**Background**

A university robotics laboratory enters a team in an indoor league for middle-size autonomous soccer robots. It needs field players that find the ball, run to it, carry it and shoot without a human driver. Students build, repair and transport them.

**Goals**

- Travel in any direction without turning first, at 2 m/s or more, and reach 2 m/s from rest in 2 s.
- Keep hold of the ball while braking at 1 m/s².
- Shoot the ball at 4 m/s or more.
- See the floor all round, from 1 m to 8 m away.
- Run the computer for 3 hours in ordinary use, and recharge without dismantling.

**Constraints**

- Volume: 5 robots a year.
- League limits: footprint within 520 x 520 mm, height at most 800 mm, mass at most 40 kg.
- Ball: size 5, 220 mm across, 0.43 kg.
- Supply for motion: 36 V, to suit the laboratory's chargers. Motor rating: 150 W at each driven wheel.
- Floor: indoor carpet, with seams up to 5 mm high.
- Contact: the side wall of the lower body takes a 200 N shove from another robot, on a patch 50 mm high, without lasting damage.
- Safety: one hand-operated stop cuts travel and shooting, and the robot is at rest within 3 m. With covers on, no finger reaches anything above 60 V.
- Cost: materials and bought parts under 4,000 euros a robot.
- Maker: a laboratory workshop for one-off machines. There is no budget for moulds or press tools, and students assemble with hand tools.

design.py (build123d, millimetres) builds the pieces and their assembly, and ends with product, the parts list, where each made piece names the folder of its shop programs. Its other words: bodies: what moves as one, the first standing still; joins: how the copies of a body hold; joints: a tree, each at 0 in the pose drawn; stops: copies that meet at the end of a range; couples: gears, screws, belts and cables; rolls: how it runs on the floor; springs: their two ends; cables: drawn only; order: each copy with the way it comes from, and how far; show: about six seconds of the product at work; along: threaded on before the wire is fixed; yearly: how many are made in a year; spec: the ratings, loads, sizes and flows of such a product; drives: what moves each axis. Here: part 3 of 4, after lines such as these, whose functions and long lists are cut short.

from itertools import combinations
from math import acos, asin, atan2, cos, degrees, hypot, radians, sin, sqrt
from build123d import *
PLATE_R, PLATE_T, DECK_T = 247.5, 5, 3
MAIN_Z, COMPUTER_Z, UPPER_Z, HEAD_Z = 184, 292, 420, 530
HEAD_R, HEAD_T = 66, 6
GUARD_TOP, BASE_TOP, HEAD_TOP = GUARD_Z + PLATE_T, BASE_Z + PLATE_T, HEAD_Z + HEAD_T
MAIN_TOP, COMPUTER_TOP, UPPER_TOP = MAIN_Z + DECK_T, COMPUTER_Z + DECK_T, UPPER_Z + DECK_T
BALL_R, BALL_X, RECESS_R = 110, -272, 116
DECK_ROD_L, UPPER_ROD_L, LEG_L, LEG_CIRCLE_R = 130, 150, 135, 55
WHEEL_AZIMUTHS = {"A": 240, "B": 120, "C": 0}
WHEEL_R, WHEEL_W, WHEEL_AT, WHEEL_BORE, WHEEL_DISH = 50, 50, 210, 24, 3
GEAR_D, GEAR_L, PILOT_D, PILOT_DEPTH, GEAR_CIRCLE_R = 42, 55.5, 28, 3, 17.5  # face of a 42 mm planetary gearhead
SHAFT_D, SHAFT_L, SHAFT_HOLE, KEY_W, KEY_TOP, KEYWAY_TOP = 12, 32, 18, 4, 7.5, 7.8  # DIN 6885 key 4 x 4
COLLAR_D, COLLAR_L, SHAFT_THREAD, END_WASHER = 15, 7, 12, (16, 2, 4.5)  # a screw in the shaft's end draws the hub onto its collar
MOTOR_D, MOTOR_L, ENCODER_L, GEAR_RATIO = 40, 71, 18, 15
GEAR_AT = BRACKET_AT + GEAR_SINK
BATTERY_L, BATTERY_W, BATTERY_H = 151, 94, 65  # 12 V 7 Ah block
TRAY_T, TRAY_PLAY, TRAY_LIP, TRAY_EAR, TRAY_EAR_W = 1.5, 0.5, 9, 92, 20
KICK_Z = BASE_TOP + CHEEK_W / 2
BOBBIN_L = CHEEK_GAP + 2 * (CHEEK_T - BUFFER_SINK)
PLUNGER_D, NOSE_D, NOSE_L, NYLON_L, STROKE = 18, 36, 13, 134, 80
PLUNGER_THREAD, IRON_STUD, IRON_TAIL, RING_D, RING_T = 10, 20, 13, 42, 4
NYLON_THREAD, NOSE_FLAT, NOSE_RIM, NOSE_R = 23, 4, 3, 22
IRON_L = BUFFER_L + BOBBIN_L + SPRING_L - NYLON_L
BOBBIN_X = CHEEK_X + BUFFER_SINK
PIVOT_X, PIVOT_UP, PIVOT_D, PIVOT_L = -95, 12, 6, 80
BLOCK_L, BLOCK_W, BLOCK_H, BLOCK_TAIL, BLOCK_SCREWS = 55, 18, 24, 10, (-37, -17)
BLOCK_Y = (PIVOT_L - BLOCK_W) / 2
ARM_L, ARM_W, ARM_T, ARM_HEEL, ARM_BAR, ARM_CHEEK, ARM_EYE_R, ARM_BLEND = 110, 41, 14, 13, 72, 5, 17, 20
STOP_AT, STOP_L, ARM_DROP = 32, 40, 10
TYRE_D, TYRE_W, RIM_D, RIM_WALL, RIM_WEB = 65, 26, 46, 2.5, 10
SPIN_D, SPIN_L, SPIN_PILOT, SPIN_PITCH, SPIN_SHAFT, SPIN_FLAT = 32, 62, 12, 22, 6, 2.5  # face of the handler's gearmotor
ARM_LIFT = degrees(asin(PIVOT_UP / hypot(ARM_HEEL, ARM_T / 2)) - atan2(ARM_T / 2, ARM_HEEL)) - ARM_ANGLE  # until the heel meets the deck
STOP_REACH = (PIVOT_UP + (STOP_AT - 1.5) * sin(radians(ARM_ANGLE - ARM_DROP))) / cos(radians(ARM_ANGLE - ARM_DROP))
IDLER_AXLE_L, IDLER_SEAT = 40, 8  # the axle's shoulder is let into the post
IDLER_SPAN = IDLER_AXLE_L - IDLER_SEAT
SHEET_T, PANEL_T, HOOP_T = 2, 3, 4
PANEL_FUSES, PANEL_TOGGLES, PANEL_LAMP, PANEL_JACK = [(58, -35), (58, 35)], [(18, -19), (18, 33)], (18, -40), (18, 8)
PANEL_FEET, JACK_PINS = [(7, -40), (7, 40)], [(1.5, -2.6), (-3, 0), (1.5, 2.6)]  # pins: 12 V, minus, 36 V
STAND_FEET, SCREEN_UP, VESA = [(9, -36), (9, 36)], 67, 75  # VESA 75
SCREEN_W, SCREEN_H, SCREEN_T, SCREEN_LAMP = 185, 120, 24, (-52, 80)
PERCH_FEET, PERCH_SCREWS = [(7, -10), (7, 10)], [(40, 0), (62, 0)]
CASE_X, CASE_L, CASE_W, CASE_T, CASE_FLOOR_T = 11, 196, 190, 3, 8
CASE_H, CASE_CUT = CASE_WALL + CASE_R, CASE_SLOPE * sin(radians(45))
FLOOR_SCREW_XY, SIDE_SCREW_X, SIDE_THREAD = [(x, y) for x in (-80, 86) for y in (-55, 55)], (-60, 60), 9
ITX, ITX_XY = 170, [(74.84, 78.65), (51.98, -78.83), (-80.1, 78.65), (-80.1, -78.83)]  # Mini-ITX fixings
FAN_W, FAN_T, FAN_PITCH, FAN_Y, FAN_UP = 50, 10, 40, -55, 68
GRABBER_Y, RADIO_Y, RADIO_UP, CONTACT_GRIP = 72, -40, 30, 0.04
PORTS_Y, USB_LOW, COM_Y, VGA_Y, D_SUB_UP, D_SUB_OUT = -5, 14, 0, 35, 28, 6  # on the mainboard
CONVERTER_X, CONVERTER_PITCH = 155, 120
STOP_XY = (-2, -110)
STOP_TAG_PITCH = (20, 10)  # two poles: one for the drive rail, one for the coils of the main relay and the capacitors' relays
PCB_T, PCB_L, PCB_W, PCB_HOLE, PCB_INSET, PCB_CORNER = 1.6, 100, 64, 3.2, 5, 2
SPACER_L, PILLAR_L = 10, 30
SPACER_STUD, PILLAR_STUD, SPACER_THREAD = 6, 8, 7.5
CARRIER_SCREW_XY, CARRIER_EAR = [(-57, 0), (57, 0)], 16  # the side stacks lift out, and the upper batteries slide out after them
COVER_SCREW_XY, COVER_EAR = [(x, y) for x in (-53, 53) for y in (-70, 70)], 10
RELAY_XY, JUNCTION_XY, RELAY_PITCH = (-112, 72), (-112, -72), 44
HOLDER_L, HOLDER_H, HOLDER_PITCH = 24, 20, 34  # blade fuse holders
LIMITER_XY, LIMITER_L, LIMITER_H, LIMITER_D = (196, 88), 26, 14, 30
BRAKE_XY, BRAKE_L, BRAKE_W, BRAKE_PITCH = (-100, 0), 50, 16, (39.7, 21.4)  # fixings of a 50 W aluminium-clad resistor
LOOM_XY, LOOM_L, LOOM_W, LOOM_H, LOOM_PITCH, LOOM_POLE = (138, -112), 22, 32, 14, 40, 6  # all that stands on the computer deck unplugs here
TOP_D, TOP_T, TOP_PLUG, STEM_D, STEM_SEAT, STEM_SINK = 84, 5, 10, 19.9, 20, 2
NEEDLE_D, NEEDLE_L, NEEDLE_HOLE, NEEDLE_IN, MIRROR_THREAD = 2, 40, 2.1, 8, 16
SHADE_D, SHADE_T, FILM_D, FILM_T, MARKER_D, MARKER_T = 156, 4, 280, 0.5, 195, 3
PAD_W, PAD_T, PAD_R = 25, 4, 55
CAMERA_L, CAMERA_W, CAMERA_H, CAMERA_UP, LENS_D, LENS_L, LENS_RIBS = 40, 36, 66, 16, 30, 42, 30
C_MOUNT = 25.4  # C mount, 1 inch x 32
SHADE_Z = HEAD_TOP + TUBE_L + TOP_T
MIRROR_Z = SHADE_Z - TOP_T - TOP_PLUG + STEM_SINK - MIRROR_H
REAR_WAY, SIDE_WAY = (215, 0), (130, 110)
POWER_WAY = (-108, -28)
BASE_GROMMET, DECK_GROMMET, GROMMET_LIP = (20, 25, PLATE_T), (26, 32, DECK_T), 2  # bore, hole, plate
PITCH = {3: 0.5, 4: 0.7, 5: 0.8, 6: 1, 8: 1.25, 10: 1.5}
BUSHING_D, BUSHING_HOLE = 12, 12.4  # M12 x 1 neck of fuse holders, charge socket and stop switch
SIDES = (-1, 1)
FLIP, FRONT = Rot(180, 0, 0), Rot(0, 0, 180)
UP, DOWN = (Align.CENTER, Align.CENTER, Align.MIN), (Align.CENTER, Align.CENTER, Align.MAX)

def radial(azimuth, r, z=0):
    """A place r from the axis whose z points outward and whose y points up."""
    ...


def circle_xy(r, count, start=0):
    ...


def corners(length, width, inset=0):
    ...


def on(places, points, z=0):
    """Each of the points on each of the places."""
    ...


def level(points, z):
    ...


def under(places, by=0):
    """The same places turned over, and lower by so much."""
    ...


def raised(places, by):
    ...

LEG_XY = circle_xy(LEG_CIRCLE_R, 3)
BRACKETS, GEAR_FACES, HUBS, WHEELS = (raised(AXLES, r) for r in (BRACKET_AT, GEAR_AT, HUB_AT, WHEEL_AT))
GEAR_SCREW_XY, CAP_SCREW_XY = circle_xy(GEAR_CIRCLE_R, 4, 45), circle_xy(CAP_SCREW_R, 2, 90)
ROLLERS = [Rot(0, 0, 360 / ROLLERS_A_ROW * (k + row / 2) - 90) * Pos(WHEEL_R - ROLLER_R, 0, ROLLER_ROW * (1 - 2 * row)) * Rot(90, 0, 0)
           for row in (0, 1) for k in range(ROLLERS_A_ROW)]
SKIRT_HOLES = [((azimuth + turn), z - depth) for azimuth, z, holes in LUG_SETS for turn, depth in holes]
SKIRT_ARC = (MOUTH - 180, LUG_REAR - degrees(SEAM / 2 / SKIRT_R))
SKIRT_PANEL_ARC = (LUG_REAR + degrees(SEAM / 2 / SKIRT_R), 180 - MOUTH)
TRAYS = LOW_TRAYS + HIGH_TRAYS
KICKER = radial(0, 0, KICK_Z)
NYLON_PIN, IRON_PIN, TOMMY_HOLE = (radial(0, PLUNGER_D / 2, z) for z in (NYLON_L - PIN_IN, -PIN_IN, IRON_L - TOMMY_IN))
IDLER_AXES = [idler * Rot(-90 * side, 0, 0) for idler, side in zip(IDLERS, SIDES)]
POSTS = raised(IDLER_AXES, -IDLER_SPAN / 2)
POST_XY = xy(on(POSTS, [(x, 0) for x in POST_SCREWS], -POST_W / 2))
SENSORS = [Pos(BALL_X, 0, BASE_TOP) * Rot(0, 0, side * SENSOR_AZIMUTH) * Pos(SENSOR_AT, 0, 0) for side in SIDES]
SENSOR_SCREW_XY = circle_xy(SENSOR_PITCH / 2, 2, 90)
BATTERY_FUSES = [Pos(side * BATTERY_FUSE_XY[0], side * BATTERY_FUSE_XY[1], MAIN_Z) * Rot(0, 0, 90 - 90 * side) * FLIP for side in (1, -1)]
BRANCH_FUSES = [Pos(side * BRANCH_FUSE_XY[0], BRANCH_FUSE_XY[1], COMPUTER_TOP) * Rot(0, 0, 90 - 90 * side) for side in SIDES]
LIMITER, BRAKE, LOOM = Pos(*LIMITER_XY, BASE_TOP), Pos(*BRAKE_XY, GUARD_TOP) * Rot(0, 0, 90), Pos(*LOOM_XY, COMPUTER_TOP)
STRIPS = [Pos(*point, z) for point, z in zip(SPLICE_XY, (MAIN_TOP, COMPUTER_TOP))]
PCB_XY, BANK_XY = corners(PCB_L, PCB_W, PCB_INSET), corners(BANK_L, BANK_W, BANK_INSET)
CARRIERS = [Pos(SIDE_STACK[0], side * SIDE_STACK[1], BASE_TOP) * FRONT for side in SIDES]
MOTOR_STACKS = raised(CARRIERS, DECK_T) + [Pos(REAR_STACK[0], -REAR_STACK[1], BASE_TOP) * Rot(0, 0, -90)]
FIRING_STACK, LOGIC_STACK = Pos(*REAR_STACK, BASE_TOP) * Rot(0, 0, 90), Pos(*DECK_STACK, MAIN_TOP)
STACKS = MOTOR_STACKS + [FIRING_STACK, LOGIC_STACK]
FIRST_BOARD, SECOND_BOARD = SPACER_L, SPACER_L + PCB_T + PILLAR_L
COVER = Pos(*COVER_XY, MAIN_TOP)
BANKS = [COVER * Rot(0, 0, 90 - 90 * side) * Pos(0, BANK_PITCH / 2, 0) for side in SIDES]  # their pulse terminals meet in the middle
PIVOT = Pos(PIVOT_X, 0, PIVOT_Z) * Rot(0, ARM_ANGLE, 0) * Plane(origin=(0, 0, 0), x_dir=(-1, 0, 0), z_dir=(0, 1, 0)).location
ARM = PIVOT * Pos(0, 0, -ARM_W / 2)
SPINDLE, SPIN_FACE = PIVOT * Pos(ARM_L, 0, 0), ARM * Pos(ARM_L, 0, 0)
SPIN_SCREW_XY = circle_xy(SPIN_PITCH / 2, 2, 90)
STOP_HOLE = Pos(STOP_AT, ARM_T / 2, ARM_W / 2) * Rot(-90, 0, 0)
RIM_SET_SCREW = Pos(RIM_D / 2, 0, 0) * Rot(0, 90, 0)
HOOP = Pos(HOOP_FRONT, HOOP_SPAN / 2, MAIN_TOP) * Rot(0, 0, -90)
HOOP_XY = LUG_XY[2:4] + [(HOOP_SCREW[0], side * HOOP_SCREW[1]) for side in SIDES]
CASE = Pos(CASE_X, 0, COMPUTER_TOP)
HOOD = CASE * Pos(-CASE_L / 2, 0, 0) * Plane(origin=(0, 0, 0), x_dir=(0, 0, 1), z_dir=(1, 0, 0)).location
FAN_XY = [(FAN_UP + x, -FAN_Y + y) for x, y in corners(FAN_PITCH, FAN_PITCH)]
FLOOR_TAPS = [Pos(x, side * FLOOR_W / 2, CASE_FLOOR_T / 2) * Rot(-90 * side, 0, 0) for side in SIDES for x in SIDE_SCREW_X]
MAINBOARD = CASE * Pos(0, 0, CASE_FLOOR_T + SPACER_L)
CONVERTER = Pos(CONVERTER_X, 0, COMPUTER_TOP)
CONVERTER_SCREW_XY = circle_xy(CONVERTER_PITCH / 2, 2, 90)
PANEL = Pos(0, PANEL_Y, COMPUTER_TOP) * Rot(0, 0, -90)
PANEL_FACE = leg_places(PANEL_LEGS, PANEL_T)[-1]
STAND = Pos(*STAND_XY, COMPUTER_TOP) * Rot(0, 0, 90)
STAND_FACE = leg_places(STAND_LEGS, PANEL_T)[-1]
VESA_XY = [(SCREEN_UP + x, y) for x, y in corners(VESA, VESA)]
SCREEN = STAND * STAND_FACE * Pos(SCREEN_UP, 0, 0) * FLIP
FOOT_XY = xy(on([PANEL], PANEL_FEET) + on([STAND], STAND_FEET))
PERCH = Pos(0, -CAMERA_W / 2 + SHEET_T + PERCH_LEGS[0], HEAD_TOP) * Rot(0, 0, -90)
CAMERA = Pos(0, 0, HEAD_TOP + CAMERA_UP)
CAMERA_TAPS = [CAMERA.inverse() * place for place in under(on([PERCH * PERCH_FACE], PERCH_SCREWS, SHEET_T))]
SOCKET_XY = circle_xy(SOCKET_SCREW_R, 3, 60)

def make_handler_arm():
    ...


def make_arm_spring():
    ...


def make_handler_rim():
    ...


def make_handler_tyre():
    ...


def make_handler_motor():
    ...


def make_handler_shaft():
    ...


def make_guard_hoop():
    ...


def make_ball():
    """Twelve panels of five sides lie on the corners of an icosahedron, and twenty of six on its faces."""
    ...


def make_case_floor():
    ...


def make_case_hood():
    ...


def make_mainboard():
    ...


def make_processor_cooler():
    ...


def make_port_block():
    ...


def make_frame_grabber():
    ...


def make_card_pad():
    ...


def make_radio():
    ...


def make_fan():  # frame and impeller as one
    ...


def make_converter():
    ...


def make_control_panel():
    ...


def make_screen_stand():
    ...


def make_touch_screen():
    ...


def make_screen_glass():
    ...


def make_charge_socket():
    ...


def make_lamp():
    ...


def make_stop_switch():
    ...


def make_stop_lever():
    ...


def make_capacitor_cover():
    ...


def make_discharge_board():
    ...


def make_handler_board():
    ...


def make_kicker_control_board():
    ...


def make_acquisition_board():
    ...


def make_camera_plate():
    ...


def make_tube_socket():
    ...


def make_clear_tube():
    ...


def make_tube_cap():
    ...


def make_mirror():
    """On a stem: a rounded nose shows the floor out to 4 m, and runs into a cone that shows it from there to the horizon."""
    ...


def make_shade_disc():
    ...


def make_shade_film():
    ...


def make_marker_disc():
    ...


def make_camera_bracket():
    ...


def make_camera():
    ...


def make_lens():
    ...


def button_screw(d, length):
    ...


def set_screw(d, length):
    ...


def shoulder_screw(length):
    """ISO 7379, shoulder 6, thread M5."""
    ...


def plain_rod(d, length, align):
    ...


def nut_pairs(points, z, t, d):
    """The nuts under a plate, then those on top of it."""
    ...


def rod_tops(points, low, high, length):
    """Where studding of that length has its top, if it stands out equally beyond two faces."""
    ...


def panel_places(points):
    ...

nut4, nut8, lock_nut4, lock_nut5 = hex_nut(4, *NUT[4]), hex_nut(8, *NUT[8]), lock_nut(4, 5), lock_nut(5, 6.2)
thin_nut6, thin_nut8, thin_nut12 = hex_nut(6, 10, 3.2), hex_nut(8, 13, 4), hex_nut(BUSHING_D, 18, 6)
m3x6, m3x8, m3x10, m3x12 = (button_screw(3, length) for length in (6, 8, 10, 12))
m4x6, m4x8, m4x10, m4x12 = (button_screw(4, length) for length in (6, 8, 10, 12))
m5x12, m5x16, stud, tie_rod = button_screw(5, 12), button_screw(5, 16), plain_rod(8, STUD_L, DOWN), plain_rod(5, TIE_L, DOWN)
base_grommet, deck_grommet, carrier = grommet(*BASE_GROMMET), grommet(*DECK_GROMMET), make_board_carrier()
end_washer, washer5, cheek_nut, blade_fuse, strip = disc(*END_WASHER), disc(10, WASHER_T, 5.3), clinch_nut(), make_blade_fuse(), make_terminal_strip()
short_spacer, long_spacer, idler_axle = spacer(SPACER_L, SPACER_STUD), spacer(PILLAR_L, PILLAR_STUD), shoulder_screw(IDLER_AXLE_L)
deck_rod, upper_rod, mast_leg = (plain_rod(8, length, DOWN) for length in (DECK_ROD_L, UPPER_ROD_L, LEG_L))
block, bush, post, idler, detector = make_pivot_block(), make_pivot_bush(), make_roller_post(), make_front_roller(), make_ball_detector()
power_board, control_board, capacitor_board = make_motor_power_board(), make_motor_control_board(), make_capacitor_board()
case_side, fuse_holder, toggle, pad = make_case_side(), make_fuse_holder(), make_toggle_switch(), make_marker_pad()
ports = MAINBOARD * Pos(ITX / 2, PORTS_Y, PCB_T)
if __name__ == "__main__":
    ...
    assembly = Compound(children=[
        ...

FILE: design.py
        PIVOT * Pos(0, 0, -BLOCK_Y - BLOCK_W / 2) * FLIP * shoulder_screw(PIVOT_L),  # Pivot screw-1
        PIVOT * Pos(0, 0, PIVOT_L - BLOCK_Y - BLOCK_W / 2) * lock_nut5,  # Pivot nut-1
        ARM * make_handler_arm(),  # Handler arm-1
        PIVOT * make_arm_spring(),  # Arm spring-1
        *[p * bush for p in (ARM * FLIP, ARM * Pos(0, 0, ARM_W))],  # Pivot bush
        ARM * STOP_HOLE * Pos(0, 0, STOP_L - STOP_REACH - ARM_T / 2) * button_screw(4, STOP_L),  # Stop screw-1
        ARM * STOP_HOLE * nut4,  # Lock nut-1
        SPIN_FACE * make_handler_motor(),  # Handler motor-1
        SPIN_FACE * make_handler_shaft(),  # Handler shaft-1
        *[p * m3x10 for p in on([SPIN_FACE], SPIN_SCREW_XY, ARM_CHEEK)],  # Handler motor screw
        SPINDLE * make_handler_rim(),  # Handler rim-1
        SPINDLE * RIM_SET_SCREW * Pos(0, 0, SPIN_FLAT + 12 - RIM_D / 2) * set_screw(4, 12),  # Rim set screw-1
        SPINDLE * make_handler_tyre(),  # Handler tyre-1
        *[p * strip for p in STRIPS],  # Terminal strip
        *[p * m3x6 for p in raised(STRIPS, DECK_T)],  # Strip screw
        HOOP * make_guard_hoop(),  # Guard hoop-1
        *[p * m5x16 for p in level(HOOP_XY, MAIN_TOP + HOOP_T)],  # Hoop screw
        *[p * lock_nut5 for p in under(level(HOOP_XY[2:], MAIN_Z))],  # Hoop nut
        *[p * post for p in POSTS],  # Roller post
        *[p * m4x12 for p in level(POST_XY, BASE_TOP)],  # Post screw
        *[p * idler for p in IDLER_AXES],  # Front roller
        *[p * idler_axle for p in raised(IDLER_AXES, IDLER_SPAN / 2)],  # Roller axle
        *[p * detector for p in SENSORS],  # Ball detector
        *[p * m4x12 for p in under(on(SENSORS, SENSOR_SCREW_XY), PLATE_T)],  # Detector screw
        # Boards
        *[p * carrier for p in CARRIERS],  # Board carrier
        *[p * m4x8 for p in on(CARRIERS, CARRIER_SCREW_XY, DECK_T)],  # Carrier screw

        *[p * short_spacer for p in on(STACKS, PCB_XY) + on(BANKS, BANK_XY) + on([CASE], ITX_XY, CASE_FLOOR_T)],  # Spacer
        *[p * long_spacer for p in on(STACKS, PCB_XY, FIRST_BOARD + PCB_T)],  # Pillar
        *[p * m3x8 for p in on(STACKS, PCB_XY, SECOND_BOARD + PCB_T) + on(BANKS, BANK_XY, FIRST_BOARD + PCB_T) + on([MAINBOARD], ITX_XY, PCB_T)],  # Board screw
        *[p * power_board for p in raised(MOTOR_STACKS, FIRST_BOARD)],  # Motor power board
        *[p * control_board for p in raised(MOTOR_STACKS, SECOND_BOARD)],  # Motor control board
        FIRING_STACK * Pos(0, 0, FIRST_BOARD) * make_discharge_board(),  # Discharge board-1
        FIRING_STACK * Pos(0, 0, SECOND_BOARD) * make_handler_board(),  # Handler board-1
        LOGIC_STACK * Pos(0, 0, FIRST_BOARD) * make_kicker_control_board(),  # Kicker control board-1
        LOGIC_STACK * Pos(0, 0, SECOND_BOARD) * make_acquisition_board(),  # Acquisition board-1
        *[p * capacitor_board for p in raised(BANKS, FIRST_BOARD)],  # Capacitor board
        COVER * make_capacitor_cover(),  # Capacitor cover-1
        *[p * m3x6 for p in on([COVER], COVER_SCREW_XY, DECK_T)],  # Cover screw
        # Computer
        CASE * make_case_floor(),  # Case floor-1
        *[p * m3x10 for p in under(on([CASE], FLOOR_SCREW_XY), DECK_T)],  # Case floor screw
        MAINBOARD * make_mainboard(),  # Mainboard-1
        MAINBOARD * Pos(0, -10, PCB_T) * make_processor_cooler(),  # Processor cooler-1
        ports * make_port_block(),  # Port block-1
        MAINBOARD * Pos(-2, GRABBER_Y - 3, PCB_T + 7) * make_frame_grabber(),  # Frame grabber-1
        MAINBOARD * Pos(ITX / 2 + 14, RADIO_Y, RADIO_UP) * make_radio(),  # Radio-1
        HOOD * make_case_hood(),  # Case hood-1
        CASE * Pos(0, GRABBER_Y - 3, CASE_H - CASE_T) * make_card_pad(),  # Card pad-1
        *[CASE * Pos(0, side * (CASE_W - CASE_T) / 2 + CASE_T / 2, 0) * Rot(90, 0, 0) * case_side for side in SIDES],  # Case side
        *[CASE * p * Pos(0, 0, CASE_T) * m3x10 for p in FLOOR_TAPS],  # Case screw
        HOOD * Pos(FAN_UP, -FAN_Y, CASE_T) * make_fan(),  # Fan-1
        *[p * m3x10 for p in under(on([HOOD], FAN_XY))],  # Fan screw
        CONVERTER * make_converter(),  # Converter-1
        *[p * m3x6 for p in on([CONVERTER], CONVERTER_SCREW_XY, 2)],  # Converter screw
        # Panel, screen and stop switch
        PANEL * make_control_panel(),  # Control panel-1
        *[p * fuse_holder for p in panel_places(PANEL_FUSES)],  # Fuse holder
        *[p * thin_nut12 for p in on([PANEL * PANEL_FACE], PANEL_FUSES + [PANEL_JACK], PANEL_T) + level([STOP_XY], UPPER_TOP)],  # Bushing nut
        *[p * toggle for p in raised(panel_places(PANEL_TOGGLES), -PANEL_T)],  # Toggle switch
        *[p * thin_nut6 for p in panel_places(PANEL_TOGGLES)],  # Toggle nut
        panel_places([PANEL_JACK])[0] * make_charge_socket(),  # Charge socket-1
        panel_places([PANEL_LAMP])[0] * Pos(0, 0, -PANEL_T - 1) * make_lamp(),  # Lamp-1
        STAND * make_screen_stand(),  # Screen stand-1
        SCREEN * make_touch_screen(),  # Touch screen-1
        SCREEN * Pos(4, 0, SCREEN_T - 3) * make_screen_glass(),  # Screen glass-1
        *[p * m4x8 for p in on([STAND * STAND_FACE], VESA_XY, PANEL_T)],  # Screen screw
        *[p * m4x12 for p in under(level(FOOT_XY, COMPUTER_Z))],  # Foot screw
        *[p * lock_nut4 for p in level(FOOT_XY, COMPUTER_TOP + PANEL_T)],  # Foot nut
        Pos(*STOP_XY, UPPER_Z) * make_stop_switch(),  # Stop switch-1
        Pos(*STOP_XY, UPPER_Z + 12) * make_stop_lever(),  # Stop lever-1
        # Vision head
        *[p * mast_leg for p in rod_tops(LEG_XY, UPPER_Z, HEAD_TOP, LEG_L)],  # Mast leg
        *[p * nut8 for p in nut_pairs(LEG_XY, UPPER_Z, DECK_T, 8) + nut_pairs(LEG_XY, HEAD_Z, HEAD_T, 8)],  # Mast nut
        Pos(0, 0, HEAD_Z) * make_camera_plate(),  # Camera plate-1
        PERCH * make_camera_bracket(),  # Camera bracket-1
        *[p * m3x8 for p in on([PERCH], PERCH_FEET, SHEET_T)],  # Camera bracket screw
        CAMERA * make_camera(),  # Camera-1
        *[CAMERA * p * m3x6 for p in raised(CAMERA_TAPS, SHEET_T)],  # Camera screw
        CAMERA * Pos(0, 0, CAMERA_H) * make_lens(),  # Lens-1
        Pos(0, 0, HEAD_TOP) * make_tube_socket(),  # Tube socket-1
        *[p * m3x12 for p in under(level(SOCKET_XY, HEAD_Z))],  # Socket screw
        Pos(0, 0, HEAD_TOP) * make_clear_tube(),  # Clear tube-1
        Pos(0, 0, SHADE_Z - TOP_T) * make_tube_cap(),  # Tube cap-1
        Pos(0, 0, MIRROR_Z) * make_mirror(),  # Mirror-1
        Pos(0, 0, MIRROR_Z + NEEDLE_IN - NEEDLE_L) * plain_rod(NEEDLE_D, NEEDLE_L, UP),  # Needle-1
        Pos(0, 0, SHADE_Z) * make_shade_disc(),  # Shade disc-1
        Pos(0, 0, SHADE_Z + SHADE_T) * button_screw(6, 30),  # Mirror screw-1
        *[p * pad for p in level(circle_xy(PAD_R, 4, 45), SHADE_Z + SHADE_T)],  # Marker pad
        Pos(0, 0, SHADE_Z + SHADE_T + PAD_T) * make_shade_film(),  # Shade film-1
        Pos(0, 0, SHADE_Z + SHADE_T + PAD_T + FILM_T) * make_marker_disc(),  # Marker disc-1
        Pos(BALL_X, 0, BALL_R) * make_ball(),  # Ball-1
    ])


# ---------------------------------------------------------------- product
def made(folder, material, finish, **more):
    return {"folder": folder, "material": material, "finish": finish, **more}


def bought(name, finish, material, grams, **more):
    return {"bought": name, "finish": finish, "material": material, "grams": grams, **more}


def thread(male, d, places, length, pitch=None):
    """Threads that run from each place along its -z."""
    return [{"male": male, "d": d, "pitch": pitch or PITCH[d], "from": p.position, "to": (p * Pos(0, 0, -length)).position} for p in places]


def copies(name, count, first=1):
    return [f"{name}-{k}" for k in range(first, first + count)]


def way(place, sign=1):
    return Plane(place).z_dir * sign


def put(names, side, travel):
    return {"put": [names] if isinstance(names, str) else names, "from": side, "travel": travel}


def group(name, first, *steps):
    return {"group": name, "steps": [{"put": [first]}, *steps]}


def hinge(name, base, place, **more):
    return {"name": name, "type": "hinge", "on": base, "moves": name, "at": place.position, "axis": way(place), **more}


SHEET_AL, BAR_AL, BLACK, DECK = "aluminium 5052-H32", "aluminium 6061-T6", "black paint", "#2e3136 paint"
ABOVE, BELOW, AHEAD, ASTERN, LEFT, RIGHT = [0, 0, 1], [0, 0, -1], [-1, 0, 0], [1, 0, 0], [0, -1, 0], [0, 1, 0]
GEARMOTOR = "DC motor 24 V 150 W, 40 mm, with planetary gearbox 15:1 and 500-line encoder"
OMNI = "double-row omni wheel 100 x 50, bore 24"
SPINNER = "DC motor 24 V 10 W with gearbox 10:1, 600 rpm"
COMPUTER = "Mini-ITX mainboard 1 GHz with 256 MB memory, flash module and cooler, 12 V 20 W"
MONITOR = "touch screen 7 inch, 12 V 6 W, VESA 75"
STOP = "two-pole latching stop switch 36 V 25 A with green lever, M12 x 1"
LOOM_PLUG = "five-pole keyed plug and screw-down socket with latch, 30 A"
ROLLER_COUNT = len(ROLLERS)

STANDARD = {
    "ROD M8x190": ["Frame stud"], "ROD M8x130 8.8": ["Deck rod"], "ROD M8x150 8.8": ["Upper rod"], "ROD M8x135 8.8": ["Mast leg"],
    "ROD M5x160": ["Tie rod"], "ISO2338 2x40": ["Needle"], "ISO7089 M5": ["Cheek washer"], "CLINCH M5": ["Cheek nut"],
    "ISO4032 M4": ["Lock nut"], "ISO10511 M4": ["Block nut", "Foot nut"], "ISO7040 M5": ["Hoop nut", "Pivot nut", "Tie nut"],
    "ISO4035 M6x0.75": ["Toggle nut"], "ISO4035 M12x1": ["Bushing nut"], "ISO4762 M4x30": ["Block screw"],
    "ISO7380 M3x6": ["Cover screw", "Strip screw", "Fuse screw", "Loom screw"], "ISO7380 M3x8": ["Board screw"],
    "ISO7380 M3x10": ["Case screw", "Case floor screw", "Fan screw"],
    "ISO7380 M4x8": ["Carrier screw", "Screen screw"], "ISO7380 M4x12": ["Detector screw", "Foot screw"],
    "ISO7380 M4x40": ["Stop screw"],
}
LOCKED = {  # set with medium-strength thread lock
    "ISO4035 M8": ["Floor nut"], "ISO4032 M8": ["Stud nut", "Deck nut", "Upper nut", "Mast nut"], "DIN1587 M10": ["Plunger nut"],
    "ISO10642 M4x12": ["Gearhead screw"], "ISO4762 M4x12": ["Hub screw"], "ISO4762 M4x55": ["Wheel screw"], "ISO4762 M5x80": ["Cheek screw"],
    "ISO4026 M4x12": ["Rim set screw"],
    "ISO7380 M3x6": ["Converter screw", "Camera screw"], "ISO7380 M3x8": ["Camera bracket screw", "Resistor screw"], "ISO7380 M3x10": ["Handler motor screw"],
    "ISO7380 M3x12": ["Socket screw"], "ISO7380 M4x6": ["Tray screw", "Relay screw"], "ISO7380 M4x12": ["Post screw"], "ISO7380 M5x12": ["Rear bracket screw"],
    "ISO7380 M5x16": ["Front bracket screw", "Motor bracket screw", "Hoop screw"], "ISO7380 M6x30": ["Mirror screw"],
}
PIECES = {
    "Guard plate": made("guard_plate", SHEET_AL, BLACK),
    "Base plate": made("base_plate", SHEET_AL, BLACK),
    "Main deck": made("main_deck", SHEET_AL, DECK),
    "Computer deck": made("computer_deck", SHEET_AL, DECK),
    "Upper deck": made("upper_deck", SHEET_AL, DECK),
    **{name: made(name.lower().replace(" ", "_"), BAR_AL, "aluminium") for name in ("Lower stud spacer", "Upper stud spacer", "Deck sleeve", "Upper sleeve", "Tie spacer")},
    "Skirt": made("skirt", SHEET_AL, BLACK),
    "Skirt panel": made("skirt_panel", SHEET_AL, BLACK),
    "Skirt bracket": made("skirt_bracket", BAR_AL, "aluminium"),
    "Battery tray": made("battery_tray", SHEET_AL, "aluminium"),
    "Motor bracket": made("motor_bracket", BAR_AL, BLACK),
    "Wheel hub": made("wheel_hub", BAR_AL, "aluminium"),
    "Wheel cap": made("wheel_cap", SHEET_AL, "aluminium"),
    "Coil cheek": made("coil_cheek", "phenolic laminate", "#6e1a18 plastic"),
    "Bobbin": made("bobbin", "acetal (POM)", "white plastic"),
    "Buffer": made("buffer", "rubber NR", "black rubber"),
    "Rear buffer": made("rear_buffer", "rubber NR", "black rubber"),
    "Nylon rod": made("nylon_rod", "PA6", "#e8e4d4 plastic", threads=thread(False, PLUNGER_THREAD, [Pos(0, 0, NYLON_L)], NYLON_THREAD)),
    "Iron plunger": made("iron_plunger", "mild steel S235", "zinc steel",
                     threads=thread(True, PLUNGER_THREAD, [Location()], IRON_STUD) + thread(True, PLUNGER_THREAD, [Pos(0, 0, IRON_L + IRON_TAIL)], IRON_TAIL)),
    "Stop ring": made("stop_ring", "mild steel S235", "zinc steel"),
    "Cable shelf": made("cable_shelf", SHEET_AL, "aluminium"),
    "Return spring": made("return_spring", "spring steel", "steel"),
    "Pivot block": made("pivot_block", BAR_AL, BLACK),
    "Handler arm": made("handler_arm", BAR_AL, BLACK),
    "Arm spring": made("arm_spring", "spring steel", "steel", flexible=True),
    "Handler rim": made("handler_rim", BAR_AL, "aluminium"),
    "Guard hoop": made("guard_hoop", SHEET_AL, DECK),
    "Roller post": made("roller_post", BAR_AL, "aluminium"),
    "Front roller": made("front_roller", "acetal (POM)", "black plastic"),
    "Board carrier": made("board_carrier", SHEET_AL, "aluminium"),
    "Capacitor cover": made("capacitor_cover", "PETG", "black plastic"),
    "Case floor": made("case_floor", "acrylic", "clear"),
    "Case hood": made("case_hood", "acrylic", "clear"),
    "Case side": made("case_side", "acrylic", "clear"),
    "Control panel": made("control_panel", SHEET_AL, "#38342c paint"),
    "Screen stand": made("screen_stand", SHEET_AL, BLACK),
    "Camera plate": made("camera_plate", SHEET_AL, DECK),
    "Camera bracket": made("camera_bracket", SHEET_AL, "aluminium"),
    "Tube socket": made("tube_socket", BAR_AL, BLACK),
    "Clear tube": made("clear_tube", "acrylic", "clear"),
    "Tube cap": made("tube_cap", BAR_AL, BLACK),
    "Mirror": made("mirror", BAR_AL, "polished aluminium"),
    "Shade disc": made("shade_disc", SHEET_AL, BLACK),
    "Shade film": made("shade_film", "PET", "#8d9499 plastic"),
    "Marker disc": made("marker_disc", "ABS", "#2e3136 plastic"),
    **{name: made(name.lower().replace(" ", "_"), "FR4", "green") for name in
       ("Motor power board", "Motor control board", "Discharge board", "Handler board", "Kicker control board", "Acquisition board", "Capacitor board")},
    "Gearhead": bought(GEARMOTOR, "steel", "steel", 210, threads=thread(False, 4, level(GEAR_SCREW_XY, 0), 10)),
    "Gearhead bearing": bought(GEARMOTOR, "steel", "steel", 21),
    "Gearhead shaft": bought(GEARMOTOR, "steel", "steel", 160, threads=thread(False, 4, [Pos(0, 0, SHAFT_L)], SHAFT_THREAD)),
    "Drive motor": bought(GEARMOTOR, "blackened steel", "steel", 370),
    "Drive rotor": bought(GEARMOTOR, "copper", "copper", 110),
    "Wheel encoder": bought(GEARMOTOR, "black plastic", "PBT-GF30", 20),
    "Hub washer": bought("shaft end washer 16 x 4.5 x 2", "zinc steel", "steel", 3),
    "Plunger pin": bought("spring pin ISO 8752 3 x 16", "blackened steel", "spring steel", 0.6),
    "Skirt screw": {"bought": "ISO7380 M4x10", "finish": "zinc steel"},
    "Omni wheel": bought(OMNI, "#2fa3c4 plastic", "PA6", 270),
    "Omni roller": bought(OMNI, "white plastic", "TPU", 5),
    "Battery": bought("sealed lead-acid battery 12 V 7 Ah", "#26282a plastic", "ABS", 2650),
    "Battery strap": bought("hook-and-loop strap 25 x 600", "black fabric", "fabric", 15),
    **{name: bought("rubber grommet, bore {}, for a hole of {} in {} mm plate".format(*size), "black rubber", "rubber", 3)
       for name, size in (("Base grommet", BASE_GROMMET), ("Deck grommet", DECK_GROMMET))},
    "Main relay": bought("changeover power relay 40 A, 120 A make, coil 36 V 2 W, with diode", "black plastic", "PA6", 60),
    "Inrush limiter": bought("NTC inrush limiter 0.25 ohm 30 A on a ceramic terminal block", "dark grey plastic", "ceramic", 35),
    "Brake resistor": bought("aluminium-clad wirewound resistor 1 ohm 50 W", "brass", "aluminium", 32),
    **{name: bought(f"blade fuse {amps} A 58 V in a screw-down holder with cap", "black plastic", "PA6", 12)
       for name, amps in (("Drive battery fuse", 30), ("Computer battery fuse", 10), ("Charge fuse", 5), ("Relay fuse", 2))},
    "Loom socket": bought(LOOM_PLUG, "black plastic", "PA6", 18),
    "Loom plug": bought(LOOM_PLUG, "black plastic", "PA6", 16),
    "Junction block": bought("two-pole distribution block 40 A", "grey plastic", "PA6", 50),
    "Terminal strip": bought("two-pole terminal strip 6 A", "black plastic", "PA6", 4),
    # The wire is bought; the maker winds it on the bobbin in 17 layers, with paper between them
    "Solenoid coil": bought("solenoid coil of enamelled copper wire 0.95 mm, 1850 turns, 6 ohm 55 mH, 420 V pulse", "#c0281e paint", "copper", 1650),
    "Coil wrap": bought("varnished glass cloth 0.25 x 111 x 400, rated for 1 kV, wound twice and taped", "#d8b23c fabric", "fabric", 17),
    "Pivot screw": bought("shoulder screw ISO 7379 6 x 80, M5", "blackened steel", "steel", 21, threads=thread(True, 5, [Pos(0, 0, -PIVOT_L)], 9.5)),
    "Roller axle": bought("shoulder screw ISO 7379 6 x 40, M5, thread lock", "blackened steel", "steel", 12, threads=thread(True, 5, [Pos(0, 0, -IDLER_AXLE_L)], 9.5)),
    "Pivot bush": bought("flanged plain bush 6 x 8 x 10", "bronze", "sintered bronze", 2),
    "Handler motor": bought(SPINNER, "steel", "steel", 170, threads=thread(False, 3, level(SPIN_SCREW_XY, 0), 7)),
    "Handler shaft": bought(SPINNER, "steel", "steel", 9),
    "Handler tyre": bought("model-car tyre 65 x 26", "black rubber", "rubber NR", 30),
    "Ball detector": bought("infrared proximity sensor 12 V 30 mA", "black plastic", "ABS", 40, threads=thread(False, 4, under(level(SENSOR_SCREW_XY, 0)), 9)),
    **{name: bought(f"hexagon spacer M3 x {length}, male-female", "white plastic", "PA6", grams,
                    threads=thread(True, 3, [Location()], stud) + thread(False, 3, [Pos(0, 0, length)], SPACER_THREAD))
       for name, length, stud, grams in (("Spacer", SPACER_L, SPACER_STUD, 0.3), ("Pillar", PILLAR_L, PILLAR_STUD, 0.9))},
    "Mainboard": bought(COMPUTER, "#1d6b3c plastic", "FR4", 300),
    "Processor cooler": bought(COMPUTER, "aluminium", "aluminium", 110),
    "Port block": bought(COMPUTER, "steel", "steel", 90),
    "Frame grabber": bought("PCI frame grabber 5 V 2 W", "#b3261e plastic", "FR4", 90),
    "Card pad": bought("self-adhesive foam pad 25 x 25 x 15", "dark grey foam", "foam", 1),
    "Radio": bought("USB radio adapter 802.11, 5 V 1 W", "#dcdcd8 plastic", "ABS", 20),
    "Fan": bought("fan 50 x 50 x 10, 12 V 1 W", "black plastic", "PBT-GF30", 20, threads=thread(False, 3, level(corners(FAN_PITCH, FAN_PITCH), FAN_T), FAN_T)),
    "Converter": bought("DC-DC converter 12 V to ATX and 12 V, 80 W", "black paint", "aluminium", 280),
    "Touch screen": bought(MONITOR, "#2b2d2c plastic", "ABS", 470, threads=thread(False, 4, under(level(corners(VESA, VESA), 0)), 8)),
    "Screen glass": bought(MONITOR, "#8f9aa3 plastic", "glass", 50),
    "Fuse holder": bought("panel fuse holder 6.3 x 32 with fuse, 20 A for the drives and 5 A for the computer", "black plastic", "bakelite", 12,
                          threads=thread(True, BUSHING_D, [Location()], 12, 1)),
    "Charge socket": bought("three-pole panel socket 5 A with female contacts, M12 x 1", "chrome", "brass", 8, threads=thread(True, BUSHING_D, [Location()], 11, 1)),
    "Toggle switch": bought("toggle switch 36 V 6 A, M6 x 0.75", "chrome", "steel", 5, threads=thread(True, 6, [Pos(0, 0, 8)], 8, 0.75)),
    "Lamp": bought("LED lamp 5 mm with built-in resistor, 12 V 15 mA", "red plastic", "PC", 0.4),
    "Stop switch": bought(STOP, "black plastic", "bakelite", 25, threads=thread(True, BUSHING_D, [Pos(0, 0, 12)], 12, 1)),
    "Stop lever": bought(STOP, "#3fbf4a plastic", "PVC", 3),
    "Camera": bought("analogue colour camera, 1/3 inch sensor, 12 V 2 W, C mount", "#d5d3c8 paint", "aluminium", 140,
                     threads=thread(False, 3, CAMERA_TAPS, 6) + thread(False, C_MOUNT, [Pos(0, 0, CAMERA_H)], 6, C_MOUNT / 32)),
    "Lens": bought("camera lens 4 mm, C mount", "black paint", "aluminium", 70, threads=thread(True, C_MOUNT, [Location()], 4, C_MOUNT / 32)),
    "Marker pad": bought("self-adhesive hook-and-loop pad 25 x 25", "white fabric", "fabric", 1),
    "Ball": bought("football, size 5", "#ff5a14 plastic", "TPU", 430, prop=True),
    **{name: {"bought": size} for size, names in STANDARD.items() for name in names},
    **{name: {"bought": f"{size} thread lock"} for size, names in LOCKED.items() for name in names},
}

BODIES = {
    "frame": ["Guard plate-1"],
    "plunger": ["Nylon rod-1", "Iron plunger-1", "Plunger pin-1", "Stop ring-1", "Plunger nut-1"],
    "handler lift": ["Handler arm-1", *copies("Pivot bush", 2), "Stop screw-1", "Lock nut-1", "Handler motor-1", *copies("Handler motor screw", 2)],
    "handler wheel": ["Handler shaft-1", "Handler rim-1", "Rim set screw-1", "Handler tyre-1"],
    "left front roller": ["Front roller-1"],
    "right front roller": ["Front roller-2"],
    "ball": ["Ball-1"],
}
JOINTS = [
    {"name": "kick", "type": "slide", "on": "frame", "moves": "plunger", "at": [BOBBIN_X + BOBBIN_L / 2, 0, KICK_Z], "axis": AHEAD, "range": [0, STROKE]},
    hinge("handler lift", "frame", PIVOT, range=[-ARM_DROP, ARM_LIFT]),
    hinge("handler wheel", "handler lift", SPINDLE),
    hinge("left front roller", "frame", IDLER_AXES[0]),
    hinge("right front roller", "frame", IDLER_AXES[1]),
    {"name": "ball", "type": "slide", "on": "frame", "moves": "ball", "at": [BALL_X, 0, BALL_R], "axis": AHEAD, "range": [0, 400], "loose": True},
]
DRIVES = [
    {"joint": "kick", "by": ["Solenoid coil-1", "Iron plunger-1"], "rated": 120, "peak": 240, "speed": 6000},  # rated: the mean over one pulse
    {"joint": "handler wheel", "by": ["Handler motor-1", "Handler shaft-1"], "rated": 0.13, "peak": 0.5, "speed": 3600},
]
COUPLES, DRIVE_STEPS, WHEEL_STEPS, TYRES = [], [], [], {}
for k, (letter, axle) in enumerate(zip(WHEEL_AZIMUTHS, WHEELS), 1):
    name, rotor_name, outward = f"wheel {letter}", f"rotor {letter}", way(axle)
    TYRES[name] = copies("Omni roller", ROLLER_COUNT, (k - 1) * ROLLER_COUNT + 1)
    BODIES[name] = [f"{piece}-{k}" for piece in ("Gearhead shaft", "Wheel hub", "Hub washer", "Hub screw", "Omni wheel", "Wheel cap")] + copies("Wheel screw", 2, 2 * k - 1)
    BODIES[rotor_name] = [f"Drive rotor-{k}"]
    JOINTS += [hinge(name, "frame", axle), hinge(rotor_name, "frame", axle * Pos(0, 0, GEAR_AT - WHEEL_AT - GEAR_L - MOTOR_L / 2))]
    for j, (copy, place) in enumerate(zip(TYRES[name], ROLLERS), 1):
        BODIES[f"roller {letter}{j}"] = [copy]
        JOINTS.append(hinge(f"roller {letter}{j}", name, axle * place))
    COUPLES.append({"follows": rotor_name, "drive": name, "ratio": GEAR_RATIO, "between": [f"Drive rotor-{k}", f"Gearhead shaft-{k}"], "unit": True})
    DRIVES.append({"joint": name, "by": [f"Drive motor-{k}", f"Drive rotor-{k}"], "rated": 2.1, "peak": 7.3, "speed": 3030})
    unit = [f"{piece}-{k}" for piece in ("Gearhead", "Gearhead shaft", "Drive motor", "Drive rotor", "Wheel encoder")] + copies("Gearhead bearing", 2, 2 * k - 1)
    DRIVE_STEPS += [
        group(f"drive {letter}", f"Motor bracket-{k}", put(unit, -outward, 40), put(copies("Gearhead screw", 4, 4 * k - 3), outward, 30),
              put(f"Wheel hub-{k}", outward, 30), put(f"Hub washer-{k}", outward, 30), put(f"Hub screw-{k}", outward, 40)),
        put(f"@drive {letter}", ABOVE, 80)]
    WHEEL_STEPS += [put([f"Omni wheel-{k}", *TYRES[name]], outward, 80), put(f"Wheel cap-{k}", outward, 20), put(copies("Wheel screw", 2, 2 * k - 1), outward, 70)]


def battery_steps(first):
    return [put(copies("Battery tray", 2, first), ABOVE, 90), put(copies("Tray screw", 4, 2 * first - 1), ABOVE, 20), put(copies("Battery", 2, first), ABOVE, 90),
            {"put": copies("Battery strap", 2, first), "in_place": "threaded"}]


def rod_groups(rods, nuts, count, side, sleeves=None):
    """Rods with their inner nuts go into a deck from that side, and are tightened from the other."""
    steps = []
    for k in range(1, count + 1):
        sleeve = [put(f"{sleeves}-{k}", ABOVE, 140)] if sleeves else []
        steps += [group(f"{rods} {k}", f"{rods}-{k}", put(f"{nuts}-{count + k}", BELOW, 25), *sleeve, put(f"{nuts}-{2 * count + k}", ABOVE, 25)), put(f"@{rods} {k}", side, 30)]
    return steps + [put(copies(nuts, count), BELOW, 20) if side == ABOVE else put(copies(nuts, count, 3 * count + 1), ABOVE, 20)]


PANEL_OUT, SCREEN_OUT = way(PANEL * PANEL_FACE, -1), way(SCREEN)
ORDER = [
    {"put": ["Guard plate-1"]}, *DRIVE_STEPS, put(copies("Motor bracket screw", 6), BELOW, 25), *battery_steps(1),
    put("Brake resistor-1", ABOVE, 80), put(copies("Resistor screw", 2), ABOVE, 20),
    put(copies("Frame stud", 4), ABOVE, 30), put(copies("Floor nut", 4), BELOW, 10), put(copies("Lower stud spacer", 4), ABOVE, 190),
    group("plunger", "Iron plunger-1", put("Nylon rod-1", AHEAD, 30), put("Plunger pin-1", way(KICKER * NYLON_PIN), 25)),
    group("kicker", "Bobbin-1", put("Coil cheek-1", AHEAD, 20), put("Coil cheek-2", ASTERN, 20), {"put": ["Solenoid coil-1"], "in_place": "wound"}, {"put": ["Coil wrap-1"], "in_place": "wound"},
          put(copies("Tie spacer", 2), ABOVE, 20), put(copies("Tie spacer", 2, 3), BELOW, 20), put(copies("Tie rod", 4), ASTERN, 160),
          put("Cable shelf-1", ASTERN, 15), put(copies("Tie nut", 4), AHEAD, 12), put(copies("Tie nut", 4, 5), ASTERN, 12),
          put("Buffer-1", AHEAD, 10), put("Rear buffer-1", ASTERN, 10), put("@plunger", AHEAD, 330),
          put("Return spring-1", ASTERN, 160), put("Stop ring-1", ASTERN, 20), put("Plunger nut-1", ASTERN, 15)),
    group("base", "Base plate-1", put(copies("Cheek nut", 4), BELOW, 10), put(copies("Base grommet", 5), ABOVE, 10),
          put("@kicker", ABOVE, 20), put(copies("Cheek washer", 4), ABOVE, 10), put(copies("Cheek screw", 4), ABOVE, 90),
          put(copies("Ball detector", 2), ABOVE, 10), put(copies("Detector screw", 4), BELOW, 20),
          put(copies("Roller post", 2), BELOW, 10), put(copies("Post screw", 4), ABOVE, 20),
          put(copies("Front roller", 2), BELOW, 30), put("Roller axle-1", way(IDLER_AXES[0]), 55), put("Roller axle-2", way(IDLER_AXES[1]), 55),
          put(copies("Skirt bracket", 2), BELOW, 10), put(copies("Front bracket screw", 2), ABOVE, 25)),
    put("@base", ABOVE, 160), put(copies("Upper stud spacer", 4), ABOVE, 110), put(copies("Motor bracket screw", 6, 7), ABOVE, 25),
    *battery_steps(3), put(["Main relay-1", "Junction block-1", "Inrush limiter-1"], ABOVE, 80), put(copies("Relay screw", 6), ABOVE, 20),
    put(copies("Board carrier", 2), ABOVE, 10), put(copies("Carrier screw", 4), ABOVE, 15),
    put(copies("Spacer", 16), ABOVE, 20), put([*copies("Motor power board", 3), "Discharge board-1"], ABOVE, 70), put(copies("Pillar", 16), ABOVE, 20),
    put([*copies("Motor control board", 3), "Handler board-1"], ABOVE, 40), put(copies("Board screw", 16), ABOVE, 15),
    group("handler", "Handler arm-1", put("Pivot bush-1", LEFT, 15), put("Pivot bush-2", RIGHT, 15), put(["Handler motor-1", "Handler shaft-1"], LEFT, 30),
          put(copies("Handler motor screw", 2), RIGHT, 15), put("Handler rim-1", RIGHT, 40), put("Rim set screw-1", way(SPINDLE * RIM_SET_SCREW), 25),
          put("Handler tyre-1", RIGHT, 40), put("Lock nut-1", way(ARM * STOP_HOLE), 10), put("Stop screw-1", way(ARM * STOP_HOLE), 35)),
    # The computer slides in between the rods from ahead, and comes out that way for service
    group("hood", "Case hood-1", put("Case side-1", LEFT, 10), put("Case side-2", RIGHT, 10), put("Fan-1", BELOW, 100), put(copies("Fan screw", 4), AHEAD, 15),
          put("Card pad-1", BELOW, 110)),
    group("computer", "Case floor-1", put(copies("Spacer", 4, 29), ABOVE, 20), put(["Mainboard-1", "Processor cooler-1", "Port block-1"], ABOVE, 20),
          put(copies("Board screw", 4, 29), ABOVE, 15), put("Frame grabber-1", ABOVE, 20),
          put("@hood", ABOVE, 120), put(copies("Case screw", 2), LEFT, 15), put(copies("Case screw", 2, 3), RIGHT, 15), put("Radio-1", ASTERN, 30)),
    group("panel", "Control panel-1", put([*copies("Fuse holder", 2), "Charge socket-1"], PANEL_OUT, 45),
          put(copies("Bushing nut", 3), -PANEL_OUT, 40), put([*copies("Toggle switch", 2), "Lamp-1"], -PANEL_OUT, 22),
          put(copies("Toggle nut", 2), PANEL_OUT, 22)),
    group("screen", "Screen stand-1", put(["Touch screen-1", "Screen glass-1"], SCREEN_OUT, 10), put(copies("Screen screw", 4), -SCREEN_OUT, 12)),
    group("mirror", "Tube cap-1", put("Mirror-1", BELOW, 10), put("Needle-1", BELOW, 12), put("Shade disc-1", ABOVE, 10), put("Mirror screw-1", ABOVE, 35),
          put("Clear tube-1", BELOW, 90), put("Tube socket-1", BELOW, 20)),
    # The camera's plugs are put on while it stands free, before the tube goes over it
    group("head", "Camera plate-1", *rod_groups("Mast leg", "Mast nut", 3, BELOW), put("Camera bracket-1", ABOVE, 10), put(copies("Camera bracket screw", 2), ABOVE, 15),
          put("Camera-1", ABOVE, 80), put(copies("Camera screw", 2), LEFT, 10), put("Lens-1", ABOVE, 10), put("@mirror", ABOVE, 135), put(copies("Socket screw", 3), BELOW, 15)),
    group("upper deck", "Upper deck-1", put(["Stop switch-1", "Stop lever-1"], BELOW, 50), put("Bushing nut-4", ABOVE, 45),
          put("@head", ABOVE, 30), put(copies("Mast nut", 3), BELOW, 20)),
    group("tower", "Computer deck-1", *rod_groups("Deck rod", "Deck nut", 4, BELOW, "Deck sleeve"), *rod_groups("Upper rod", "Upper nut", 4, ABOVE, "Upper sleeve"),
          put(["Converter-1", "Charge fuse-1", "Relay fuse-1", "Terminal strip-2", "Loom socket-1", "Loom plug-1"], ABOVE, 30),
          put([*copies("Converter screw", 2), *copies("Fuse screw", 4, 5), "Strip screw-2", *copies("Loom screw", 2)], ABOVE, 25),
          put("@panel", LEFT, 60), put("@screen", RIGHT, 40), put(copies("Foot screw", 4), BELOW, 15), put(copies("Foot nut", 4), ABOVE, 7),
          put("@upper deck", ABOVE, 50), put(copies("Upper nut", 4, 13), ABOVE, 15), put("@computer", AHEAD, 300), put(copies("Case floor screw", 4), BELOW, 15)),
    group("main deck", "Main deck-1", put(copies("Deck grommet", 5), ABOVE, 10), put(copies("Skirt bracket", 4, 3), BELOW, 10),
          put(copies("Rear bracket screw", 2), ABOVE, 25), put(["Drive battery fuse-1", "Computer battery fuse-1"], BELOW, 10), put(copies("Fuse screw", 4), BELOW, 25),
          put(copies("Pivot block", 2), ABOVE, 10), put(copies("Block screw", 4), ABOVE, 35), put(copies("Block nut", 4), BELOW, 15),
          put("@handler", ABOVE, 40), put("Arm spring-1", ABOVE, 30), put("Pivot screw-1", LEFT, 95), put("Pivot nut-1", RIGHT, 15),
          put("Terminal strip-1", ABOVE, 10), put("Strip screw-1", ABOVE, 20), put("Guard hoop-1", ABOVE, 90), put(copies("Hoop screw", 4), ABOVE, 25),
          put(copies("Hoop nut", 2), BELOW, 15),
          put(copies("Spacer", 12, 17), ABOVE, 20), put(["Kicker control board-1", *copies("Capacitor board", 2)], ABOVE, 40), put(copies("Pillar", 4, 17), ABOVE, 20),
          put("Acquisition board-1", ABOVE, 40), put(copies("Board screw", 12, 17), ABOVE, 15), put("Capacitor cover-1", ABOVE, 80),
          put(copies("Cover screw", 4), ABOVE, 15), put("@tower", ABOVE, 90), put(copies("Deck nut", 4), BELOW, 20)),
    put("@main deck", ABOVE, 70), put(copies("Stud nut", 4), ABOVE, 15),
    put(copies("Marker pad", 4), ABOVE, 10), put("Shade film-1", ABOVE, 10), put("Marker disc-1", ABOVE, 10), *WHEEL_STEPS,
    put("Skirt-1", way(radial(sum(SKIRT_ARC) / 2, 0)), 260), put("Skirt panel-1", way(radial(sum(SKIRT_PANEL_ARC) / 2, 0)), 200),
    *[put(f"Skirt screw-{k}", way(radial(azimuth, 0)), 15) for k, (azimuth, _) in enumerate(SKIRT_HOLES, 1)],
    put("Ball-1", AHEAD, 150),
]


# ---------------------------------------------------------------- cables
def tag(place, point, out=ABOVE):
    """Where a lead leaves a part, and which way."""
    return (place * Pos(*point)).position, (Plane(place).from_local_coords(Vector(out)) - place.position).normalized()

def upright(stack, height, at, aside=0):
    """A lead from an upright plug or a pad of a board."""
    return tag(stack, (at[0], at[1] + aside, height + PCB_T))


def edgewise(stack, at, spread):
    """Both leads from a plug in the end of a stack's lower board."""
    return [tag(stack, (at[0] + 2, at[1] + side * spread / 2, FIRST_BOARD + PCB_T + 3), ASTERN) for side in (1, -1)]


def cable(d, colour, start, corners, end, sweep=20, body="frame"):
    """A cable that leaves and meets its parts square, and rounds each corner within the sweep; it starts on that body."""
    square = lambda point, out, corner: [point + out * 3.5 * d] * (out.get_angle(Vector(corner) - point) > 15)
    points = [start[0], *square(*start, corners[0]), *map(Vector, corners), *square(*end, corners[-1]), end[0]]
    legs = [b - a for a, b in zip(points, points[1:])]
    room = [leg.length * (0.95 if k in (0, len(legs) - 1) else 0.49) for k, leg in enumerate(legs)]
    stops = [(points[0], legs[0])]
    for k, corner in enumerate(points[1:-1]):
        cut = min(room[k], room[k + 1], sweep)
        stops += [(corner - legs[k].normalized() * cut, legs[k]), (corner + legs[k + 1].normalized() * cut, legs[k + 1])]
    stops.append((points[-1], legs[-1]))
    return {"d": d, "finish": colour, "through": [[body if k < 3 else "frame", point, heading.normalized()] for k, (point, heading) in enumerate(stops)]}


def pair(d, starts, corners, ends, colours=None, **more):
    """A plus and a minus lead, side by side."""
    return [cable(d, colour, start, lane(corners, *Vector(0.36, -0.36, 0.5) * side * d), end, **more)
            for side, colour, start, end in zip((1, -1), colours or (RED, DARK), starts, ends)]


def lane(corners, x=0, y=0, z=0):
    return [Vector(corner) + Vector(x, y, z) for corner in corners]


def rise(way_xy, side, low, high):
    """Up through a cable way."""
    return [(way_xy[0], side * way_xy[1], z) for z in (low, high)]


def rear_loom(k):
    """Lane k of the leads that bulge round the back of the computer deck, up to their plug."""
    bulge = ((185, HIGH_RUN - 3), (REAR_WAY[0] - 2, HIGH_RUN - 3), (REAR_WAY[0] + 2, 200), (234 - 9 * k, 232), (222 - 3 * k, 292))
    return [(x, 4 * k, z) for x, z in bulge] + [(202, -14, 330 + 4 * k), (194 - 3 * k, LOOM_XY[1] + k * LOOM_POLE, 308)]


RED, DARK, PALE, GREY = "#c0281e rubber", "black rubber", "#c9bd94 rubber", "#8a8d90 rubber"
HEAVY, POWER, LIGHT, THIN, SIGNAL, RIBBON = 3.6, 3, 2.4, 1.6, 3, 1  # 2.5, 1.5, 1 and 0.35 mm2; screened cable; ten-wire ribbon
LOW_RUN, HIGH_RUN = 79, 172  # heights of the runs under the base plate and under the main deck
PLUS, MINUS = ([tag(tray, (BATTERY_L / 2 - 14, BATTERY_W / 2 + 6, TRAY_T + z), out) for tray, out in zip(TRAYS, (RIGHT, RIGHT, ASTERN, ASTERN))]
      for z in (BATTERY_H - 12, 12))
JUNCTION = [[tag(Pos(*JUNCTION_XY, BASE_TOP), (x, y, 25)) for x in (7, -7)] for y in (-10, 0, 10)]
RELAY_OUT, RELAY_IN, COIL_RETURN, COIL_FEED, RELAY_REST = (tag(Pos(*RELAY_XY, BASE_TOP), (-x, y, 40)) for x, y in corners(16, 16) + [(0, 0)])
DRIVE_FUSE, LOGIC_FUSE = ([tag(place, (0, y, -38), AHEAD) for y in (3, -3)] for place in panel_places(PANEL_FUSES))
DRIVE_TOGGLE, LOGIC_TOGGLE = ([tag(place, (x, 0, -PANEL_T - 15), BELOW) for x in (4, -4)] for place in panel_places(PANEL_TOGGLES))
JACK = [tag(panel_places([PANEL_JACK])[0], (x, y, -15), BELOW) for x, y in JACK_PINS]
LAMP = [tag(panel_places([PANEL_LAMP])[0], (0, y, -PANEL_T - 5), BELOW) for y in (1.2, -1.2)]
STOP_IN, STOP_COIL_IN, STOP_OUT, STOP_COIL_OUT = (tag(Pos(*STOP_XY, UPPER_Z), (x, y, -25), BELOW) for x, y in corners(*STOP_TAG_PITCH))
CONVERTER_IN = [tag(CONVERTER, (x, 6 - CONVERTER_PITCH / 2, 12), LEFT) for x in (-20, 20)]
DRIVE_BATTERY_FUSE, LOGIC_BATTERY_FUSE, CHARGE_FUSE, RELAY_FUSE = ([tag(place, (end * HOLDER_L / 2, 0, 12), (end, 0, 0)) for end in SIDES] for place in BATTERY_FUSES + BRANCH_FUSES)
LIMITER_TAGS = [tag(LIMITER, (0, end * LIMITER_L / 2, 9), (0, end, 0)) for end in SIDES]
BRAKE_TAGS = [tag(BRAKE, (end * (BRAKE_L / 2 + 9), 0, BRAKE_W / 2)) for end in SIDES]
STRIP, RAIL = ([[tag(place, (8 * end, y, 6), (end, 0, 0)) for y in (5.5, -5.5)] for end in SIDES] for place in STRIPS)
LOOM_IN, LOOM_OUT = ({k: tag(LOOM, (end * LOOM_L, k * LOOM_POLE, LOOM_H / 2), (end, 0, 0)) for k in range(-2, 3)} for end in (1, -1))
SIDE_DROP = rise(SIDE_WAY, 1, HIGH_RUN - 4, 208)

BATTERY_CABLES = [
    cable(HEAVY, DARK, MINUS[0], [(0, -238, 32), (-29, -165, 45), (-46, -118, LOW_RUN + 1), (-100, -66, LOW_RUN - 2), *lane(rise(POWER_WAY, 1, LOW_RUN - 2, 110), -2, -6),
          (-122, -50, 140)], JUNCTION[0][1]),
    cable(HEAVY, RED, PLUS[0], [(150, -180, 62), (160, -110, 62), (135, -40, LOW_RUN), (135, 40, LOW_RUN), (160, 110, 62), (160, 182, 36)], MINUS[1]),
    cable(HEAVY, RED, PLUS[1], [(128, 192, 108), (104, 165, 122), (88, 147, 108.5)], MINUS[3]),
    cable(HEAVY, RED, PLUS[3], [(76, 165, 170)], DRIVE_BATTERY_FUSE[0]),
    cable(HEAVY, DARK, DRIVE_BATTERY_FUSE[1], [(148, 170, HIGH_RUN), (156, 70, HIGH_RUN + 3), *rear_loom(1)], LOOM_IN[1]),
    cable(HEAVY, DARK, LIMITER_TAGS[0], [(196, 50, 171), *rear_loom(0)[1:]], LOOM_IN[0]),
    cable(HEAVY, DARK, LIMITER_TAGS[1], [(178, 120, 150), (168, 70, HIGH_RUN + 5), (80, 45, HIGH_RUN + 5), (-90, 76, HIGH_RUN + 5)], RELAY_IN),
    cable(HEAVY, RED, RELAY_OUT, [(-106, 30, 160), (-106, -35, 160)], JUNCTION[2][0]),
    cable(POWER, RED, RELAY_REST, [(-113, 40, 164), (-113, -20, 162), *lane(rise(POWER_WAY, 1, 140, 70), -5, -1), (-100, 34, 55)], BRAKE_TAGS[1]),
    cable(POWER, DARK, BRAKE_TAGS[0], lane(rise(POWER_WAY, 1, 60, 142), 4, -4), JUNCTION[2][1]),
    cable(LIGHT, DARK, MINUS[2], [(-98, -145, 110), (-126, -112, 134)], JUNCTION[0][1]),
    cable(LIGHT, RED, PLUS[2], [(-78, -165, 168)], LOGIC_BATTERY_FUSE[0]),
    cable(LIGHT, DARK, LOGIC_BATTERY_FUSE[1], [(-132, -170, HIGH_RUN), (-85, -130, HIGH_RUN + 5), (80, -90, HIGH_RUN + 5), *rear_loom(-1)], LOOM_IN[-1]),
    cable(LIGHT, DARK, MINUS[2], [(-90, -146, 125), (-90, -140, HIGH_RUN + 1), (80, -94, HIGH_RUN + 5), *rear_loom(-2)], LOOM_IN[-2]),
    cable(THIN, DARK, COIL_FEED, [(-110, 84, HIGH_RUN), (80, 75, HIGH_RUN + 9), *rear_loom(2)], LOOM_IN[2]),
    cable(THIN, DARK, COIL_RETURN, [(-120, 30, 157), (-120, -35, 157)], JUNCTION[2][1]),
]
PANEL_CABLES = [
    cable(HEAVY, DARK, LOOM_OUT[1], [(84, -128, 312), (0, -128, 320), (-40, -126, 318)], DRIVE_FUSE[0]),
    cable(HEAVY, DARK, DRIVE_FUSE[1], [(-32, -119, 329), (-8, -119, 329)], STOP_IN),
    cable(HEAVY, DARK, LOOM_OUT[0], [(82, -130, 306), (48, -126, 322), (8, -114, 345)], STOP_OUT),
    cable(HEAVY, DARK, STOP_OUT, [(9, -115, 375), (-13, -105, 375)], STOP_COIL_IN),
    cable(HEAVY, DARK, STOP_COIL_OUT, [(4, -104, 360), (0, -104, 325)], RELAY_FUSE[0]),
    cable(THIN, RED, RELAY_FUSE[1], [(46, -120, 310), (-12, -124, 314)], DRIVE_TOGGLE[0]),
    cable(THIN, DARK, DRIVE_TOGGLE[1], [(-10, -120, 300), (80, -124, 300), (96, -106, 302)], LOOM_OUT[2]),
    cable(HEAVY, RED, DRIVE_FUSE[1], [(-52, -104, 326)], CHARGE_FUSE[1]),
    cable(LIGHT, RED, CHARGE_FUSE[0], [(-4, -122, 309)], JACK[2]),
    cable(LIGHT, DARK, LOOM_OUT[-1], [(84, -134, 304), (45, -130, 314)], LOGIC_FUSE[0]),
    cable(LIGHT, RED, LOGIC_FUSE[1], [(28, -122, 324)], LOGIC_TOGGLE[0]),
    cable(LIGHT, RED, JACK[0], [(26, -124, 320)], LOGIC_FUSE[1]),
    cable(LIGHT, RED, LOGIC_TOGGLE[1], [(40, -126, 303)], RAIL[1][0]),
    cable(LIGHT, DARK, LOOM_OUT[-2], [(86, -140, 299)], RAIL[1][1]),
    cable(LIGHT, DARK, JACK[1], [(8, -128, 314), (-10, -126, 312), (-10, -139.5, 301)], RAIL[0][1]),
    *pair(LIGHT, RAIL[1], [(84, -136, 316), (132, -84, 320)], CONVERTER_IN, (DARK, DARK)),
    *pair(THIN, LAMP, [(-30, -138, 305)], RAIL[0]),
]
COM_PORT, VGA_PORT = (tag(MAINBOARD, (ITX / 2 + D_SUB_OUT, y, D_SUB_UP), ASTERN) for y in (COM_Y, VGA_Y))
